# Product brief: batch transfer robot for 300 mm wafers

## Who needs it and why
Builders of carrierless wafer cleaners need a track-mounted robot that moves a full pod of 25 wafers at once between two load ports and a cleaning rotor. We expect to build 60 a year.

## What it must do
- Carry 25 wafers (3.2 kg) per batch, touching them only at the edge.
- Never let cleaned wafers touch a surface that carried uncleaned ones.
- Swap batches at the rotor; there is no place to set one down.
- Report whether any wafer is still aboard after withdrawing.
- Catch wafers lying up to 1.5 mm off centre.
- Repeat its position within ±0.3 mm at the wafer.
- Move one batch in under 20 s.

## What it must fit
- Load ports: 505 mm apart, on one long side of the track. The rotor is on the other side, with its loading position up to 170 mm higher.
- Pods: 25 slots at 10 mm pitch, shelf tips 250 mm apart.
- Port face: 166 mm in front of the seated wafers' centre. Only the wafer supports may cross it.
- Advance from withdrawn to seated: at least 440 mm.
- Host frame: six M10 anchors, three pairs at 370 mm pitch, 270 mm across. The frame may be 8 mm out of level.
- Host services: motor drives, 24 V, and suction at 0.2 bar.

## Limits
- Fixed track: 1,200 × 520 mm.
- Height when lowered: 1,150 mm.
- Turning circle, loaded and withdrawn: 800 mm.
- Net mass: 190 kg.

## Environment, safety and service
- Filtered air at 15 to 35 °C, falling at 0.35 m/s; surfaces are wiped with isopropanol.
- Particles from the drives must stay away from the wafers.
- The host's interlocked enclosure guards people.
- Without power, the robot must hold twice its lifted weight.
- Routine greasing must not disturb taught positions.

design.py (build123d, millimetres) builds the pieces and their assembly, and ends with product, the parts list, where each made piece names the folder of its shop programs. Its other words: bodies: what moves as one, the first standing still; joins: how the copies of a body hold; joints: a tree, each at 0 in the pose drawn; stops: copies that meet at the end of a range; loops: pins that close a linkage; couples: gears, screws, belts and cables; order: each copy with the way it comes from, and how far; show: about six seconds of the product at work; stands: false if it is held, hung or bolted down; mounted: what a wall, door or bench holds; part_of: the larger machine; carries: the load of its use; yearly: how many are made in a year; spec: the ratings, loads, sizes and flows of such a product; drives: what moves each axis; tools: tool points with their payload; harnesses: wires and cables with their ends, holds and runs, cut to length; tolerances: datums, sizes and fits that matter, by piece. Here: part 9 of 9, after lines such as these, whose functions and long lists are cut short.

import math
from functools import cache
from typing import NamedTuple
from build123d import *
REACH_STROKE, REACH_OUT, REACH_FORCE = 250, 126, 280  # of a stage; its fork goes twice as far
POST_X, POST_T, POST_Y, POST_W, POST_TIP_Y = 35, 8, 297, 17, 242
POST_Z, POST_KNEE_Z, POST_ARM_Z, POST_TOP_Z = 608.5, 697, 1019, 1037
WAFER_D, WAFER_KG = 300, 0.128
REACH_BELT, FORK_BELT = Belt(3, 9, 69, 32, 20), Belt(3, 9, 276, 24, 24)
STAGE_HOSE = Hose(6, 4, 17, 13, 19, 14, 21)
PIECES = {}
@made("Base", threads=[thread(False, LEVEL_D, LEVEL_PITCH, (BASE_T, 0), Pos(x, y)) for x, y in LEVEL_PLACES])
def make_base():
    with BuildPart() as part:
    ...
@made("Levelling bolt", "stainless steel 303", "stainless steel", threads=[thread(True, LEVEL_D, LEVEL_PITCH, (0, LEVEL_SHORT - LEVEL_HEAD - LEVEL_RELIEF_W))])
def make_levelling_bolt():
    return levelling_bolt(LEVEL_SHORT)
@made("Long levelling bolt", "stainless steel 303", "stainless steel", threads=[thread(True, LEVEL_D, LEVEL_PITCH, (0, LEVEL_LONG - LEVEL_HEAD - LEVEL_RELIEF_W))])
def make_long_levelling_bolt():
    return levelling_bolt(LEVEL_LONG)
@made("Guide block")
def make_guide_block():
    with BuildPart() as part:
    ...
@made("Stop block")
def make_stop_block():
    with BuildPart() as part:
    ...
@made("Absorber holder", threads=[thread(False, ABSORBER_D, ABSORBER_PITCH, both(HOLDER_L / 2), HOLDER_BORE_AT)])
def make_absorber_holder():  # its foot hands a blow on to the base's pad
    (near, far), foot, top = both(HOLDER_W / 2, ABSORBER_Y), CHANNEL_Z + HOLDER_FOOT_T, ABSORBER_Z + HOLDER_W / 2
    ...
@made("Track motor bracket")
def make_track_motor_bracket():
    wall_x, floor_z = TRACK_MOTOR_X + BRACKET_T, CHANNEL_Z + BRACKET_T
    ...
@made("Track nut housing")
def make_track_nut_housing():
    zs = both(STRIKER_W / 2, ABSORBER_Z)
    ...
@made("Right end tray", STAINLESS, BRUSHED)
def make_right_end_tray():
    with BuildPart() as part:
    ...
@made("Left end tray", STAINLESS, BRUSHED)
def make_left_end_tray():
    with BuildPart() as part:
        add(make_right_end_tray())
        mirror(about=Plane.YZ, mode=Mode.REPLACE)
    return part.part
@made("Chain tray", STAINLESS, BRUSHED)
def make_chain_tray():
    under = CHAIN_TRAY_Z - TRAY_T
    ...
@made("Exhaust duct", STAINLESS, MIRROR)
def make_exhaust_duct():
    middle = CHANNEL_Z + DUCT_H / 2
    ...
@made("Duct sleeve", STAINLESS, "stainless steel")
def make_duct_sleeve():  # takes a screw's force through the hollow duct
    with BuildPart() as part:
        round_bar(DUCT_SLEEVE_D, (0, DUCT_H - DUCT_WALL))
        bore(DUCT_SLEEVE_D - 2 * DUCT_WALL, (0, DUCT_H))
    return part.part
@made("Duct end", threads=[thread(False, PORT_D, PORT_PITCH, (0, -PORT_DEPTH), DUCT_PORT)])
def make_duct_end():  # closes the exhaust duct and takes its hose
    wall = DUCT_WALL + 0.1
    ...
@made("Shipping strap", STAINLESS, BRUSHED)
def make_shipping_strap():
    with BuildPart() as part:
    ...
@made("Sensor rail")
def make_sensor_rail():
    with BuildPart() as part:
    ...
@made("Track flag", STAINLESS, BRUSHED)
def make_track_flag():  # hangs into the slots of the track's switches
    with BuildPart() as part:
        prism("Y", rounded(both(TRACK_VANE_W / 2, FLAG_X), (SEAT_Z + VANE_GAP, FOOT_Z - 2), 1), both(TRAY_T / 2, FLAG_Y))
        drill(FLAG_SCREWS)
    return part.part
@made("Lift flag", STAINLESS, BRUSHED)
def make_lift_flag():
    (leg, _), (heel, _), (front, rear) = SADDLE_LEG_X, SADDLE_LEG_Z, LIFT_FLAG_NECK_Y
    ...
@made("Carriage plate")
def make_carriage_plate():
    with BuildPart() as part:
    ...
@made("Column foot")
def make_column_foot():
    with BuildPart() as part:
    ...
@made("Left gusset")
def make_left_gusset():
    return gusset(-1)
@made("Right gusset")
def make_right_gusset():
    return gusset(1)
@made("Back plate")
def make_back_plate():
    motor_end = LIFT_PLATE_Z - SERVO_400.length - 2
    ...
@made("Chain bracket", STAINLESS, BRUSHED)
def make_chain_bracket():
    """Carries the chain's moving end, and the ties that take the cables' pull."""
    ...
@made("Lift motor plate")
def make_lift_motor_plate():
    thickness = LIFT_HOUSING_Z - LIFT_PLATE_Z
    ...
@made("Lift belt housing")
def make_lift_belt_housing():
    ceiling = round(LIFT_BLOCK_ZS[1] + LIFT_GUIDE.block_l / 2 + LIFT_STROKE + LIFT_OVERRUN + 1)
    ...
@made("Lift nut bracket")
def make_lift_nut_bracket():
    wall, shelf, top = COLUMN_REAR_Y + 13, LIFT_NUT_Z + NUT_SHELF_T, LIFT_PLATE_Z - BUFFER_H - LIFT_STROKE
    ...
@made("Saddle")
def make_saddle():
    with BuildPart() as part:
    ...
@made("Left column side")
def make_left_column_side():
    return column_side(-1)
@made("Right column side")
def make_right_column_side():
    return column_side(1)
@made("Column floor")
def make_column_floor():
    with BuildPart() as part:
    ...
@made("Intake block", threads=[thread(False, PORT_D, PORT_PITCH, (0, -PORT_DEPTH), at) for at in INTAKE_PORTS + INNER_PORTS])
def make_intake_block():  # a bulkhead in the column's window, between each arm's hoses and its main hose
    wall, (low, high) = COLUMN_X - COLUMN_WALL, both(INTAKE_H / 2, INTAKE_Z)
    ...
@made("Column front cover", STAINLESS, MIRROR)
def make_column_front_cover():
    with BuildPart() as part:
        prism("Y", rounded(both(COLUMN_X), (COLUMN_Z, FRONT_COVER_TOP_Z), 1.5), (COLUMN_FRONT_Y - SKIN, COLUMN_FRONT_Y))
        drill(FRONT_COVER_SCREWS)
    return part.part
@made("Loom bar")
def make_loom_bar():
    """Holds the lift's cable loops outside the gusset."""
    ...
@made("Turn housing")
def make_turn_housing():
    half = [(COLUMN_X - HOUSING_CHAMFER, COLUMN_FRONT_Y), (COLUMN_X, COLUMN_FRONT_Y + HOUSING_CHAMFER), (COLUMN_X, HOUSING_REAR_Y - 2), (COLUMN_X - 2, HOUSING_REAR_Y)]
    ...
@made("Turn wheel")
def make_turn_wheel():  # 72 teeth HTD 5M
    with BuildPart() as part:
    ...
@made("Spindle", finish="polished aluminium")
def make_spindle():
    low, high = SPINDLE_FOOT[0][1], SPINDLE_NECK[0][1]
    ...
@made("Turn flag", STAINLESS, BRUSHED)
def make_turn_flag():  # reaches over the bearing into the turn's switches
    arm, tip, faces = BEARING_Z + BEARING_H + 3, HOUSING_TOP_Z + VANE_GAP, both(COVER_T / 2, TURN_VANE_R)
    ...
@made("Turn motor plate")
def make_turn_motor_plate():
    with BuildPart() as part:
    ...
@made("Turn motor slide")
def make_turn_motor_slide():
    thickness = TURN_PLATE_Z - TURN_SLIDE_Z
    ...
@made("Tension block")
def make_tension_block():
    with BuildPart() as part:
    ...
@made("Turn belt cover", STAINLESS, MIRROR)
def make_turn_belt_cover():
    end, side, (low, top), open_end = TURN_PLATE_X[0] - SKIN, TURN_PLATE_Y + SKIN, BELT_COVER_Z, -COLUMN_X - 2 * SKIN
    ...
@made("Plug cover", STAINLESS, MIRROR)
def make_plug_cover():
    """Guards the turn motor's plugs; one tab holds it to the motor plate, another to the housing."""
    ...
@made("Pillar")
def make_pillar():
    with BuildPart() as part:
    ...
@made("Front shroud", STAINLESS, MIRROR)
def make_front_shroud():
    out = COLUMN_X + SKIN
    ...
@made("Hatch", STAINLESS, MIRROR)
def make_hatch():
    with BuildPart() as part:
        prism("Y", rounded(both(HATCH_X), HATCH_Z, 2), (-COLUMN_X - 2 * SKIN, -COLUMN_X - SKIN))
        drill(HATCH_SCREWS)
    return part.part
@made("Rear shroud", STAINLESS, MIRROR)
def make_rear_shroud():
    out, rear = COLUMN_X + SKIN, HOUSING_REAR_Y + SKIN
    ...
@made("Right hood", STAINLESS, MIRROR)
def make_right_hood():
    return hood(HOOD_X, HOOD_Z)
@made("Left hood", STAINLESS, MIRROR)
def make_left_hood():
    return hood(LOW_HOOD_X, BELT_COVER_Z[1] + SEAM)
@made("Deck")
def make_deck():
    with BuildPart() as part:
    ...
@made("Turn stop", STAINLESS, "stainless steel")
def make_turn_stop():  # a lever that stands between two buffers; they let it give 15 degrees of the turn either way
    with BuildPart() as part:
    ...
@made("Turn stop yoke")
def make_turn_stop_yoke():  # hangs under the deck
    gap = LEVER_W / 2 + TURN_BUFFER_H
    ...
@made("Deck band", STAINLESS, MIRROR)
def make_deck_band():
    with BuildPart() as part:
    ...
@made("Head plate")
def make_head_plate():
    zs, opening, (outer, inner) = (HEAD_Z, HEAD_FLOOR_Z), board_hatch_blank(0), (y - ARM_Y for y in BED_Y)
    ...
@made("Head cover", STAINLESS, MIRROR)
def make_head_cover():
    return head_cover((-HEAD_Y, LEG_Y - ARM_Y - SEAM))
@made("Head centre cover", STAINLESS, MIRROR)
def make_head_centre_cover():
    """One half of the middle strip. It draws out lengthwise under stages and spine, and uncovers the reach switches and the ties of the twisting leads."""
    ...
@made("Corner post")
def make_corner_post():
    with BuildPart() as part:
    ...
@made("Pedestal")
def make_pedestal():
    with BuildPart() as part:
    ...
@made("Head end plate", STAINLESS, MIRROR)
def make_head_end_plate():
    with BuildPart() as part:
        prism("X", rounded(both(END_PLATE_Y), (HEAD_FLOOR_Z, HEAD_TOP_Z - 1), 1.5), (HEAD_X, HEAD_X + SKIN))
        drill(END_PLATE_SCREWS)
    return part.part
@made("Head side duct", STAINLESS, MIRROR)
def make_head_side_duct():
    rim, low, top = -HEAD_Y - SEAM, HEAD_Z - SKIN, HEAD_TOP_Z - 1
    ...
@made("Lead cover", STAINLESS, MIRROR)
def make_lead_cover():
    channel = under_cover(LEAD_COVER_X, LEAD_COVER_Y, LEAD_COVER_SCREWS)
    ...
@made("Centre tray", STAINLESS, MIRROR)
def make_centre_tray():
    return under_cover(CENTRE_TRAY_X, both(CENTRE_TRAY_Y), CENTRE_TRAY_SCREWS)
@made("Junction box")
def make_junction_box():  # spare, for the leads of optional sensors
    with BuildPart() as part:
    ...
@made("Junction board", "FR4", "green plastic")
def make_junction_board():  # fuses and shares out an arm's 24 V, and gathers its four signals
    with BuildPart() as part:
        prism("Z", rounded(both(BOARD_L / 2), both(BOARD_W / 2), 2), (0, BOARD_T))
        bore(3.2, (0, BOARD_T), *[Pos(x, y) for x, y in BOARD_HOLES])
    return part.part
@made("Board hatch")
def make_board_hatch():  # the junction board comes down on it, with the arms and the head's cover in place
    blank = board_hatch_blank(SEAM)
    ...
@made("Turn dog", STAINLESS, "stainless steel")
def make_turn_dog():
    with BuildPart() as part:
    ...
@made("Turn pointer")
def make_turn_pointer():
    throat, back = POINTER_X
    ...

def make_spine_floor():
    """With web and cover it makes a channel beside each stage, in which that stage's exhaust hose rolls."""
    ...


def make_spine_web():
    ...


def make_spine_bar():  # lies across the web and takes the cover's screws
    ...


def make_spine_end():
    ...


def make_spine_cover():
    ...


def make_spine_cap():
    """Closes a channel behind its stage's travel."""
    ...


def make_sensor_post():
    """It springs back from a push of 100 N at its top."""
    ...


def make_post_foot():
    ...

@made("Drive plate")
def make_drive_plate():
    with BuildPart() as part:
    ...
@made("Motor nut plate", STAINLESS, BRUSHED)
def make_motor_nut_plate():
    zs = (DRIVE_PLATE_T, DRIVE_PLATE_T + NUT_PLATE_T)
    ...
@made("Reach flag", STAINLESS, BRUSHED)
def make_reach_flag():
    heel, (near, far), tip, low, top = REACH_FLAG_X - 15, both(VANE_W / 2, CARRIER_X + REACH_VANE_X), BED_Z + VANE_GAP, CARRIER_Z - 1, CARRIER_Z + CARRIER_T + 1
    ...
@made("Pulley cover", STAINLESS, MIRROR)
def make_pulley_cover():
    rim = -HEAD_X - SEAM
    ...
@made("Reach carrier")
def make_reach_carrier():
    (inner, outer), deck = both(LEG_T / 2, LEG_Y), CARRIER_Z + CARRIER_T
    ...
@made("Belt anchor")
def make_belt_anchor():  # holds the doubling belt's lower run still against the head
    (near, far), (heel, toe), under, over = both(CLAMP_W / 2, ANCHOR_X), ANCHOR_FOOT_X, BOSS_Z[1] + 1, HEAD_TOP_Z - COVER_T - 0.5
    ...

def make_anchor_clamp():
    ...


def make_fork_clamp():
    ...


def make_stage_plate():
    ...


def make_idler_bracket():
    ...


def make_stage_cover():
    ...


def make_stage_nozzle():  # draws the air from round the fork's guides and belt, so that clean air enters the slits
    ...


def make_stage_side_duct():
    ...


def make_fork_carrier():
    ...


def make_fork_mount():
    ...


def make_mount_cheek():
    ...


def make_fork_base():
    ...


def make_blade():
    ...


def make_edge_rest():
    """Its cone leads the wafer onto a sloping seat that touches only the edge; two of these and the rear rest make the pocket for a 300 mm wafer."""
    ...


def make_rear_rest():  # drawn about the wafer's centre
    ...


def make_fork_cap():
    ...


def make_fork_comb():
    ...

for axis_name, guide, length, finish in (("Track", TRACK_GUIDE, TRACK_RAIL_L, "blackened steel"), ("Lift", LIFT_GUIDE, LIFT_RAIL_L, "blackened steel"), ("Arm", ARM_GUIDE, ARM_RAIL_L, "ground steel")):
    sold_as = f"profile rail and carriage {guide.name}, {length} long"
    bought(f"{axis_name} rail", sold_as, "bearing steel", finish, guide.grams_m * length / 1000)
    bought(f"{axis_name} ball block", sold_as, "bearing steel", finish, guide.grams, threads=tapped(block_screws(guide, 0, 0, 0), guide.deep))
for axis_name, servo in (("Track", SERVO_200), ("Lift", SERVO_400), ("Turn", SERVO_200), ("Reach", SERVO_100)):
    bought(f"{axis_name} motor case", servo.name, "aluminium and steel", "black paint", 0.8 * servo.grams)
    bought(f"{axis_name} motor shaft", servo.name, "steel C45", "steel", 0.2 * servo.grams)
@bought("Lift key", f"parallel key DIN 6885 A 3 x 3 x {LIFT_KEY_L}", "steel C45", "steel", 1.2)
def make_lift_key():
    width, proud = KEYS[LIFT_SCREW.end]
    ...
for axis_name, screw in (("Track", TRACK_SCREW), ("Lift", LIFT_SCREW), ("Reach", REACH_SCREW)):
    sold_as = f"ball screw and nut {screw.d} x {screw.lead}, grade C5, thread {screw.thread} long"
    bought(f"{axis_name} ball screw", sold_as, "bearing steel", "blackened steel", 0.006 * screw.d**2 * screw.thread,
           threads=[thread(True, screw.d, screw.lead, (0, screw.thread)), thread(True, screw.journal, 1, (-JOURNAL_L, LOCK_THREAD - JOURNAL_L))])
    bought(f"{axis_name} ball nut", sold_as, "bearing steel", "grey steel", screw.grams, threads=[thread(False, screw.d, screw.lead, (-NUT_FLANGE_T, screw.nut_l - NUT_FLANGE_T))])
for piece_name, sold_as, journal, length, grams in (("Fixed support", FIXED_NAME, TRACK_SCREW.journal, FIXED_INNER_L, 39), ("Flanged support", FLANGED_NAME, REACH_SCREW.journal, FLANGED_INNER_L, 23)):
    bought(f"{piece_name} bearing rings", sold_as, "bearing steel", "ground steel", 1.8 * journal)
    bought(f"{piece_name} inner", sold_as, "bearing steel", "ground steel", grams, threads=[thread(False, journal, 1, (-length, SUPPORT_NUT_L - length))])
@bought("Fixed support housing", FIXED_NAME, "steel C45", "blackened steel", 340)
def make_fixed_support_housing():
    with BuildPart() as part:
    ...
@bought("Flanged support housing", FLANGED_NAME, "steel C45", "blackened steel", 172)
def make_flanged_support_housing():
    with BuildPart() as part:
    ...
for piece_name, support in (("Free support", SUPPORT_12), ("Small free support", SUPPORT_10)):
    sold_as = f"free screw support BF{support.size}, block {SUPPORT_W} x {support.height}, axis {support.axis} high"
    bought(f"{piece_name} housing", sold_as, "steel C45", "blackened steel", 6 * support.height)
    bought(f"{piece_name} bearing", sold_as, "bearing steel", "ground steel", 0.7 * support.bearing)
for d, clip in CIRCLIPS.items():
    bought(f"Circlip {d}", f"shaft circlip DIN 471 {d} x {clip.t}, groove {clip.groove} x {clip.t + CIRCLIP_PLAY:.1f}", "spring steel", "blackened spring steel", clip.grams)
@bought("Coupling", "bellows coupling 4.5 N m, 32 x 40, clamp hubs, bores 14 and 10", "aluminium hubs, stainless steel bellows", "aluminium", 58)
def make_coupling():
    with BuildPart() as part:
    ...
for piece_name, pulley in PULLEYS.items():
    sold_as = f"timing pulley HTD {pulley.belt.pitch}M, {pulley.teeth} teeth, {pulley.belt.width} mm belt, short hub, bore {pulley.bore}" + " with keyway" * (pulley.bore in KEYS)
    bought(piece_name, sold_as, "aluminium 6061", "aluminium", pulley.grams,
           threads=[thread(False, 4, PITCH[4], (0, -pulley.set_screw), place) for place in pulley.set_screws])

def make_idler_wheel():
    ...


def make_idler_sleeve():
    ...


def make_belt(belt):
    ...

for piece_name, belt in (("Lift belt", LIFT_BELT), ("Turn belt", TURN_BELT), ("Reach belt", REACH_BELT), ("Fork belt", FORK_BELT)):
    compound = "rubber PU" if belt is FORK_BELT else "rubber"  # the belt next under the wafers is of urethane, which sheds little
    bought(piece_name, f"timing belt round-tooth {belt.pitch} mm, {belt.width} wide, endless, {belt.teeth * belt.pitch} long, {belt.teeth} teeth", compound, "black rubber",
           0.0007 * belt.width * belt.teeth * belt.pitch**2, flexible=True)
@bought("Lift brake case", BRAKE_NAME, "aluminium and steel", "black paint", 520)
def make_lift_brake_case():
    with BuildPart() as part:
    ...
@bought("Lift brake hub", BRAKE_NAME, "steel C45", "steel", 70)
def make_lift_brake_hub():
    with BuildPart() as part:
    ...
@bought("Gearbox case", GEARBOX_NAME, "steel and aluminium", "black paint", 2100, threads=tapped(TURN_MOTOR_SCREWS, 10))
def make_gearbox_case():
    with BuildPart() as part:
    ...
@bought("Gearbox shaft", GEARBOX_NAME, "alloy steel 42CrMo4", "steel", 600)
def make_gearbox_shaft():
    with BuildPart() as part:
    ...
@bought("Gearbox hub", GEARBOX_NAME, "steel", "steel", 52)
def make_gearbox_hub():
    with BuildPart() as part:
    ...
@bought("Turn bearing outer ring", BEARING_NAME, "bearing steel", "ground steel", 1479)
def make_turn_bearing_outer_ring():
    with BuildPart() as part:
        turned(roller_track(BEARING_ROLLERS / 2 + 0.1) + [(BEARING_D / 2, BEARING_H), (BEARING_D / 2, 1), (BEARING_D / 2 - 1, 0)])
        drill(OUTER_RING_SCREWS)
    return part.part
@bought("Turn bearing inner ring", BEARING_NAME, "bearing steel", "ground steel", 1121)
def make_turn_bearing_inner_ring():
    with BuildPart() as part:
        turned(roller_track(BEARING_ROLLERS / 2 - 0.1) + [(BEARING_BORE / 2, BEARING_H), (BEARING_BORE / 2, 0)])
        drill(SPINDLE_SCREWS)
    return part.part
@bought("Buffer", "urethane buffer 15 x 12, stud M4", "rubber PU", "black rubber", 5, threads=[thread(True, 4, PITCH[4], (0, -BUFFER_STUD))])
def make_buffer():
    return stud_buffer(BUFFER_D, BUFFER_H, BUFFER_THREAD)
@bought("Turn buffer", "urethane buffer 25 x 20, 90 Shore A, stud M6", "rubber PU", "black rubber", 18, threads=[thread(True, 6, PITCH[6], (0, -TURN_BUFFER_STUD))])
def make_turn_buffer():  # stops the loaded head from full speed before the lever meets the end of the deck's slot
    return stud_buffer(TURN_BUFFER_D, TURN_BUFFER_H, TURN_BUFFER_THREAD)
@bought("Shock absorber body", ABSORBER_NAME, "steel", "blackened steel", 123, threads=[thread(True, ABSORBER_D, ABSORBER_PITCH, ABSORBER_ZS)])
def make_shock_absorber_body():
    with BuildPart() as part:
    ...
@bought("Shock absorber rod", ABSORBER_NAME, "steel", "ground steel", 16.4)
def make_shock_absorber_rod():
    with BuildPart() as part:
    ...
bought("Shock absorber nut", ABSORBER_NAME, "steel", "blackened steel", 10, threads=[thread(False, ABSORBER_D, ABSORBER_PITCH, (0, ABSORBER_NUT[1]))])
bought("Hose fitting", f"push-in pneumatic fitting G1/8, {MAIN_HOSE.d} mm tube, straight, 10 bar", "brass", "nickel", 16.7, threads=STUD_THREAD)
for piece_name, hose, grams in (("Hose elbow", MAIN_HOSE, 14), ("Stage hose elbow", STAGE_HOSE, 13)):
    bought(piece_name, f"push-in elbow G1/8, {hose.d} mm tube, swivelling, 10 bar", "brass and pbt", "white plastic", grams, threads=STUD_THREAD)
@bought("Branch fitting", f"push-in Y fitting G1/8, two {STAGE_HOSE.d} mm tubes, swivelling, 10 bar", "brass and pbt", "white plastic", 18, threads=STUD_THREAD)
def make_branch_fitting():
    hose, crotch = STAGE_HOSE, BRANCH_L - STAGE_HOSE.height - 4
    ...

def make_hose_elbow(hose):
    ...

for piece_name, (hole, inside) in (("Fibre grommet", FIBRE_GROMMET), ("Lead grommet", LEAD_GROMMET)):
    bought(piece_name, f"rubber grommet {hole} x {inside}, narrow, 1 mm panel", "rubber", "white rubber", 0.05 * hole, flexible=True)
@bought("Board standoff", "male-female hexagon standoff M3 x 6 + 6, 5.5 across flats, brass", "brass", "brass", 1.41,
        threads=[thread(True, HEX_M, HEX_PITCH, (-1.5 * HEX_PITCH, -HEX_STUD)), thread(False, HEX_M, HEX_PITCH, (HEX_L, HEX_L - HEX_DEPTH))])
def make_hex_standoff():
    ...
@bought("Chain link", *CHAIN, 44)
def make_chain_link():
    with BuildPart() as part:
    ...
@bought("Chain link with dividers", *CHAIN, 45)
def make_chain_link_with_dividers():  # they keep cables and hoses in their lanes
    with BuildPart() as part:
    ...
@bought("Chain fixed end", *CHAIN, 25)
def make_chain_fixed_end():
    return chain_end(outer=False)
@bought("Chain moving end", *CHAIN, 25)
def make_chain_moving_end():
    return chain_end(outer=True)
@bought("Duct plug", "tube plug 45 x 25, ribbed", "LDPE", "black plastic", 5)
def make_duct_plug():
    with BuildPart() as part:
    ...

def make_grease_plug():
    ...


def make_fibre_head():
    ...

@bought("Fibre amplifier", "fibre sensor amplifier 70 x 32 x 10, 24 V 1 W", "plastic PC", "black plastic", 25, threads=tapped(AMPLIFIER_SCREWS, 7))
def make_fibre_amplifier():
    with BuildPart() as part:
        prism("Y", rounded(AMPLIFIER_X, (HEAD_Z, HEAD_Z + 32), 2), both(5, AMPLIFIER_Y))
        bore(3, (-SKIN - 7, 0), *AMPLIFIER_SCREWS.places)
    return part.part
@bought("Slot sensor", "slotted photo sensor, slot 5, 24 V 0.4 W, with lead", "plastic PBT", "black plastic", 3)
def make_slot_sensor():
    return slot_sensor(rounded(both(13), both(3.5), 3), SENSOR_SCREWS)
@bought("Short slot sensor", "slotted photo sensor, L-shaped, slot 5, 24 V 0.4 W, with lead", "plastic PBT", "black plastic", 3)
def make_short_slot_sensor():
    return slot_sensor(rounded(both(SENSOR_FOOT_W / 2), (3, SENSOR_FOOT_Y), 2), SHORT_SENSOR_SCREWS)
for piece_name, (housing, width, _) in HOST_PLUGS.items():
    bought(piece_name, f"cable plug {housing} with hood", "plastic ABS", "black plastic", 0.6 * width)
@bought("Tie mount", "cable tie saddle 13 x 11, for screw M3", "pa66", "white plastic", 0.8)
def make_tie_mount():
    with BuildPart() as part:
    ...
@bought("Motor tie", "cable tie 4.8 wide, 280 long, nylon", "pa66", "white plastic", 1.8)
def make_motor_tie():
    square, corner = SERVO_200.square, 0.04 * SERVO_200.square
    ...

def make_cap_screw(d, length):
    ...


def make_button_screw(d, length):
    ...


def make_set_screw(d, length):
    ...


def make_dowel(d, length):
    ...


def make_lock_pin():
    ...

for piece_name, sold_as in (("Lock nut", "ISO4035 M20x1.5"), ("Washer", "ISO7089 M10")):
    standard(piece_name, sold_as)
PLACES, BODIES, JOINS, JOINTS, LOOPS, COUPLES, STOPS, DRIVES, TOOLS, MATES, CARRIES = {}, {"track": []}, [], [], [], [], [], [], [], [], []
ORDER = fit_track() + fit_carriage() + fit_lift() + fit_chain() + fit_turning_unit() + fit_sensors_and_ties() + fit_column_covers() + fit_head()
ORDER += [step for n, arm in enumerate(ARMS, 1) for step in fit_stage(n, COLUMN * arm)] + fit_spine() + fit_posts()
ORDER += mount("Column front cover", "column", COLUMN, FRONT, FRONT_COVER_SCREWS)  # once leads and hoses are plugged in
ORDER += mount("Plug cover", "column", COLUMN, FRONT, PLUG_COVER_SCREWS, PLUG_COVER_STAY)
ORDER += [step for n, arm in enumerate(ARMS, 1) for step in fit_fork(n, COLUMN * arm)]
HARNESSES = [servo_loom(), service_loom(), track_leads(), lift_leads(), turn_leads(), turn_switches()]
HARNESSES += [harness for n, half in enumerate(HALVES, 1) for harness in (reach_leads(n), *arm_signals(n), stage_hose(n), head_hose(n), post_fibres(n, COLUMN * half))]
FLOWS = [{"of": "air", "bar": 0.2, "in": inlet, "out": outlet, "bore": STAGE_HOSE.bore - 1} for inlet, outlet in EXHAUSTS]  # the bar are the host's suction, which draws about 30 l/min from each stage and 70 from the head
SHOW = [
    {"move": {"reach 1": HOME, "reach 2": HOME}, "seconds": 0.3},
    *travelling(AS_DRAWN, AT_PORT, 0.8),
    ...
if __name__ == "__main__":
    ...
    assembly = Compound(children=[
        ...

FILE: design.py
        *[at * make_stage_plate() for at in PLACES["Stage plate"]],  # Stage plate
        *[at * make_idler_bracket() for at in PLACES["Idler bracket"]],  # Idler bracket
        *[at * make_idler_sleeve() for at in PLACES["Idler sleeve"]],  # Idler sleeve
        *[at * make_idler_wheel() for at in PLACES["Idler wheel"]],  # Idler wheel
        *[at * make_belt(FORK_BELT) for at in PLACES["Fork belt"]],  # Fork belt
        *[at * make_anchor_clamp() for at in PLACES["Anchor clamp"]],  # Anchor clamp
        *[at * make_fork_clamp() for at in PLACES["Fork clamp"]],  # Fork clamp
        *[at * make_fork_carrier() for at in PLACES["Fork carrier"]],  # Fork carrier
        *[at * make_stage_cover() for at in PLACES["Stage cover"]],  # Stage cover
        *[at * make_grease_plug() for at in PLACES["Grease plug"]],  # Grease plug
        *[at * make_stage_nozzle() for at in PLACES["Stage nozzle"]],  # Stage nozzle
        *[at * make_hose_elbow(STAGE_HOSE) for at in PLACES["Stage hose elbow"]],  # Stage hose elbow
        *[at * make_stage_side_duct() for at in PLACES["Stage side duct"]],  # Stage side duct
        *[at * make_fork_mount() for at in PLACES["Fork mount"]],  # Fork mount
        *[at * make_mount_cheek() for at in PLACES["Mount cheek"]],  # Mount cheek
        *[at * make_spine_floor() for at in PLACES["Spine floor"]],  # Spine floor
        *[at * make_spine_web() for at in PLACES["Spine web"]],  # Spine web
        *[at * make_spine_bar() for at in PLACES["Spine bar"]],  # Spine bar
        *[at * make_spine_end() for at in PLACES["Spine end"]],  # Spine end
        *[at * make_spine_cover() for at in PLACES["Spine cover"]],  # Spine cover
        *[at * make_spine_cap() for at in PLACES["Spine cap"]],  # Spine cap
        *[at * make_post_foot() for at in PLACES["Post foot"]],  # Post foot
        *[at * make_sensor_post() for at in PLACES["Sensor post"]],  # Sensor post
        *[at * make_fibre_head() for at in PLACES["Fibre head"]],  # Fibre head
        *[at * make_fork_base() for at in PLACES["Fork base"]],  # Fork base
        *[at * make_blade() for at in PLACES["Blade"]],  # Blade
        *[at * make_edge_rest() for at in PLACES["Edge rest"]],  # Edge rest
        *[at * make_rear_rest() for at in PLACES["Rear rest"]],  # Rear rest
        *[at * make_fork_cap() for at in PLACES["Fork cap"]],  # Fork cap
        *[at * make_lock_pin() for at in PLACES["Lock pin"]],  # Lock pin
        *[at * make_fork_comb() for at in PLACES["Fork comb"]],  # Fork comb
        *[at * make_button_screw(3, 5) for at in PLACES["Button screw M3x5"]],  # Button screw M3x5
        *[at * make_button_screw(3, 6) for at in PLACES["Button screw M3x6"]],  # Button screw M3x6
        *[at * make_button_screw(3, 8) for at in PLACES["Button screw M3x8"]],  # Button screw M3x8
        *[at * make_button_screw(4, 6) for at in PLACES["Button screw M4x6"]],  # Button screw M4x6
        *[at * make_button_screw(4, 8) for at in PLACES["Button screw M4x8"]],  # Button screw M4x8
        *[at * make_button_screw(4, 10) for at in PLACES["Button screw M4x10"]],  # Button screw M4x10
        *[at * make_button_screw(4, 16) for at in PLACES["Button screw M4x16"]],  # Button screw M4x16
        *[at * make_button_screw(4, 20) for at in PLACES["Button screw M4x20"]],  # Button screw M4x20
        *[at * make_button_screw(4, 30) for at in PLACES["Button screw M4x30"]],  # Button screw M4x30
        *[at * make_button_screw(5, 6) for at in PLACES["Button screw M5x6"]],  # Button screw M5x6
        *[at * make_button_screw(5, 8) for at in PLACES["Button screw M5x8"]],  # Button screw M5x8
        *[at * make_button_screw(5, 12) for at in PLACES["Button screw M5x12"]],  # Button screw M5x12
        *[at * make_button_screw(5, 16) for at in PLACES["Button screw M5x16"]],  # Button screw M5x16
        *[at * make_button_screw(5, 30) for at in PLACES["Button screw M5x30"]],  # Button screw M5x30
        *[at * make_cap_screw(2, 8) for at in PLACES["Cap screw M2x8"]],  # Cap screw M2x8
        *[at * make_cap_screw(3, 8) for at in PLACES["Cap screw M3x8"]],  # Cap screw M3x8
        *[at * make_cap_screw(3, 10) for at in PLACES["Cap screw M3x10"]],  # Cap screw M3x10
        *[at * make_cap_screw(3, 12) for at in PLACES["Cap screw M3x12"]],  # Cap screw M3x12
        *[at * make_cap_screw(4, 12) for at in PLACES["Cap screw M4x12"]],  # Cap screw M4x12
        *[at * make_cap_screw(4, 16) for at in PLACES["Cap screw M4x16"]],  # Cap screw M4x16
        *[at * make_cap_screw(4, 20) for at in PLACES["Cap screw M4x20"]],  # Cap screw M4x20
        *[at * make_cap_screw(4, 35) for at in PLACES["Cap screw M4x35"]],  # Cap screw M4x35
        *[at * make_cap_screw(4, 40) for at in PLACES["Cap screw M4x40"]],  # Cap screw M4x40
        *[at * make_cap_screw(4, 50) for at in PLACES["Cap screw M4x50"]],  # Cap screw M4x50
        *[at * make_cap_screw(4, 55) for at in PLACES["Cap screw M4x55"]],  # Cap screw M4x55
        *[at * make_cap_screw(5, 16) for at in PLACES["Cap screw M5x16"]],  # Cap screw M5x16
        *[at * make_cap_screw(5, 20) for at in PLACES["Cap screw M5x20"]],  # Cap screw M5x20
        *[at * make_cap_screw(5, 25) for at in PLACES["Cap screw M5x25"]],  # Cap screw M5x25
        *[at * make_cap_screw(5, 30) for at in PLACES["Cap screw M5x30"]],  # Cap screw M5x30
        *[at * make_cap_screw(5, 80) for at in PLACES["Cap screw M5x80"]],  # Cap screw M5x80
        *[at * make_cap_screw(6, 16) for at in PLACES["Cap screw M6x16"]],  # Cap screw M6x16
        *[at * make_cap_screw(6, 20) for at in PLACES["Cap screw M6x20"]],  # Cap screw M6x20
        *[at * make_cap_screw(6, 25) for at in PLACES["Cap screw M6x25"]],  # Cap screw M6x25
        *[at * make_cap_screw(6, 35) for at in PLACES["Cap screw M6x35"]],  # Cap screw M6x35
        *[at * make_cap_screw(6, 40) for at in PLACES["Cap screw M6x40"]],  # Cap screw M6x40
        *[at * make_cap_screw(6, 45) for at in PLACES["Cap screw M6x45"]],  # Cap screw M6x45
        *[at * make_cap_screw(6, 90) for at in PLACES["Cap screw M6x90"]],  # Cap screw M6x90
        *[at * make_cap_screw(6, 100) for at in PLACES["Cap screw M6x100"]],  # Cap screw M6x100
        *[at * make_cap_screw(8, 20) for at in PLACES["Cap screw M8x20"]],  # Cap screw M8x20
        *[at * make_cap_screw(8, 25) for at in PLACES["Cap screw M8x25"]],  # Cap screw M8x25
        *[at * make_cap_screw(8, 45) for at in PLACES["Cap screw M8x45"]],  # Cap screw M8x45
        *[at * make_cap_screw(10, 30) for at in PLACES["Cap screw M10x30"]],  # Cap screw M10x30
        *[at * make_dowel(4, 12) for at in PLACES["Dowel 4x12"]],  # Dowel 4x12
        *[at * make_dowel(5, 16) for at in PLACES["Dowel 5x16"]],  # Dowel 5x16
        *[at * make_dowel(6, 20) for at in PLACES["Dowel 6x20"]],  # Dowel 6x20
        *[at * make_dowel(8, 26) for at in PLACES["Dowel 8x26"]],  # Dowel 8x26
        *[at * make_set_screw(4, 4) for at in PLACES["Set screw M4x4"]],  # Set screw M4x4
        *[at * make_set_screw(4, 6) for at in PLACES["Set screw M4x6"]],  # Set screw M4x6
        *[at * make_set_screw(4, 8) for at in PLACES["Set screw M4x8"]],  # Set screw M4x8
        *[at * make_set_screw(4, 10) for at in PLACES["Set screw M4x10"]],  # Set screw M4x10
        *[at * make_set_screw(5, 8) for at in PLACES["Set screw M5x8"]],  # Set screw M5x8
    ])

product = {
    "name": "Track-mounted batch transfer robot for 300 mm wafers",
    "yearly": 60,
    "part_of": "carrierless wafer cleaning system",
    "pieces": PIECES,
    "bodies": BODIES,
    "joins": JOINS,
    "joints": JOINTS,
    "loops": LOOPS,
    "stops": STOPS,
    "couples": COUPLES,
    "drives": DRIVES,
    "tools": TOOLS,
    "carries": CARRIES,
    "harnesses": HARNESSES,
    "order": ORDER,
    "show": SHOW,
    "stands": False,
    "mounted": ["Base-1"],
    "tolerances": {"together": [["Reach carrier", "Stage plate"]]},  # screwed together in a jig, drilled and reamed through both, and kept as a pair
    "spec": {
        "grams": 166000,
        "size": [None, 2 * POST_Y, POST_TOP_Z],
        "wafer": WAFER_D,
        "range_c": [15, 35],
        "volts": 200,
        "watts": 1000,
        "mates": MATES,
        "flows": FLOWS,
        "work": [{"drive": f"reach {n}", "by": "motor", "out": f"fork {n}", "travel": REACH_STROKE, "newtons": 80, "rated": REACH_FORCE} for n in (1, 2)],
    },
}
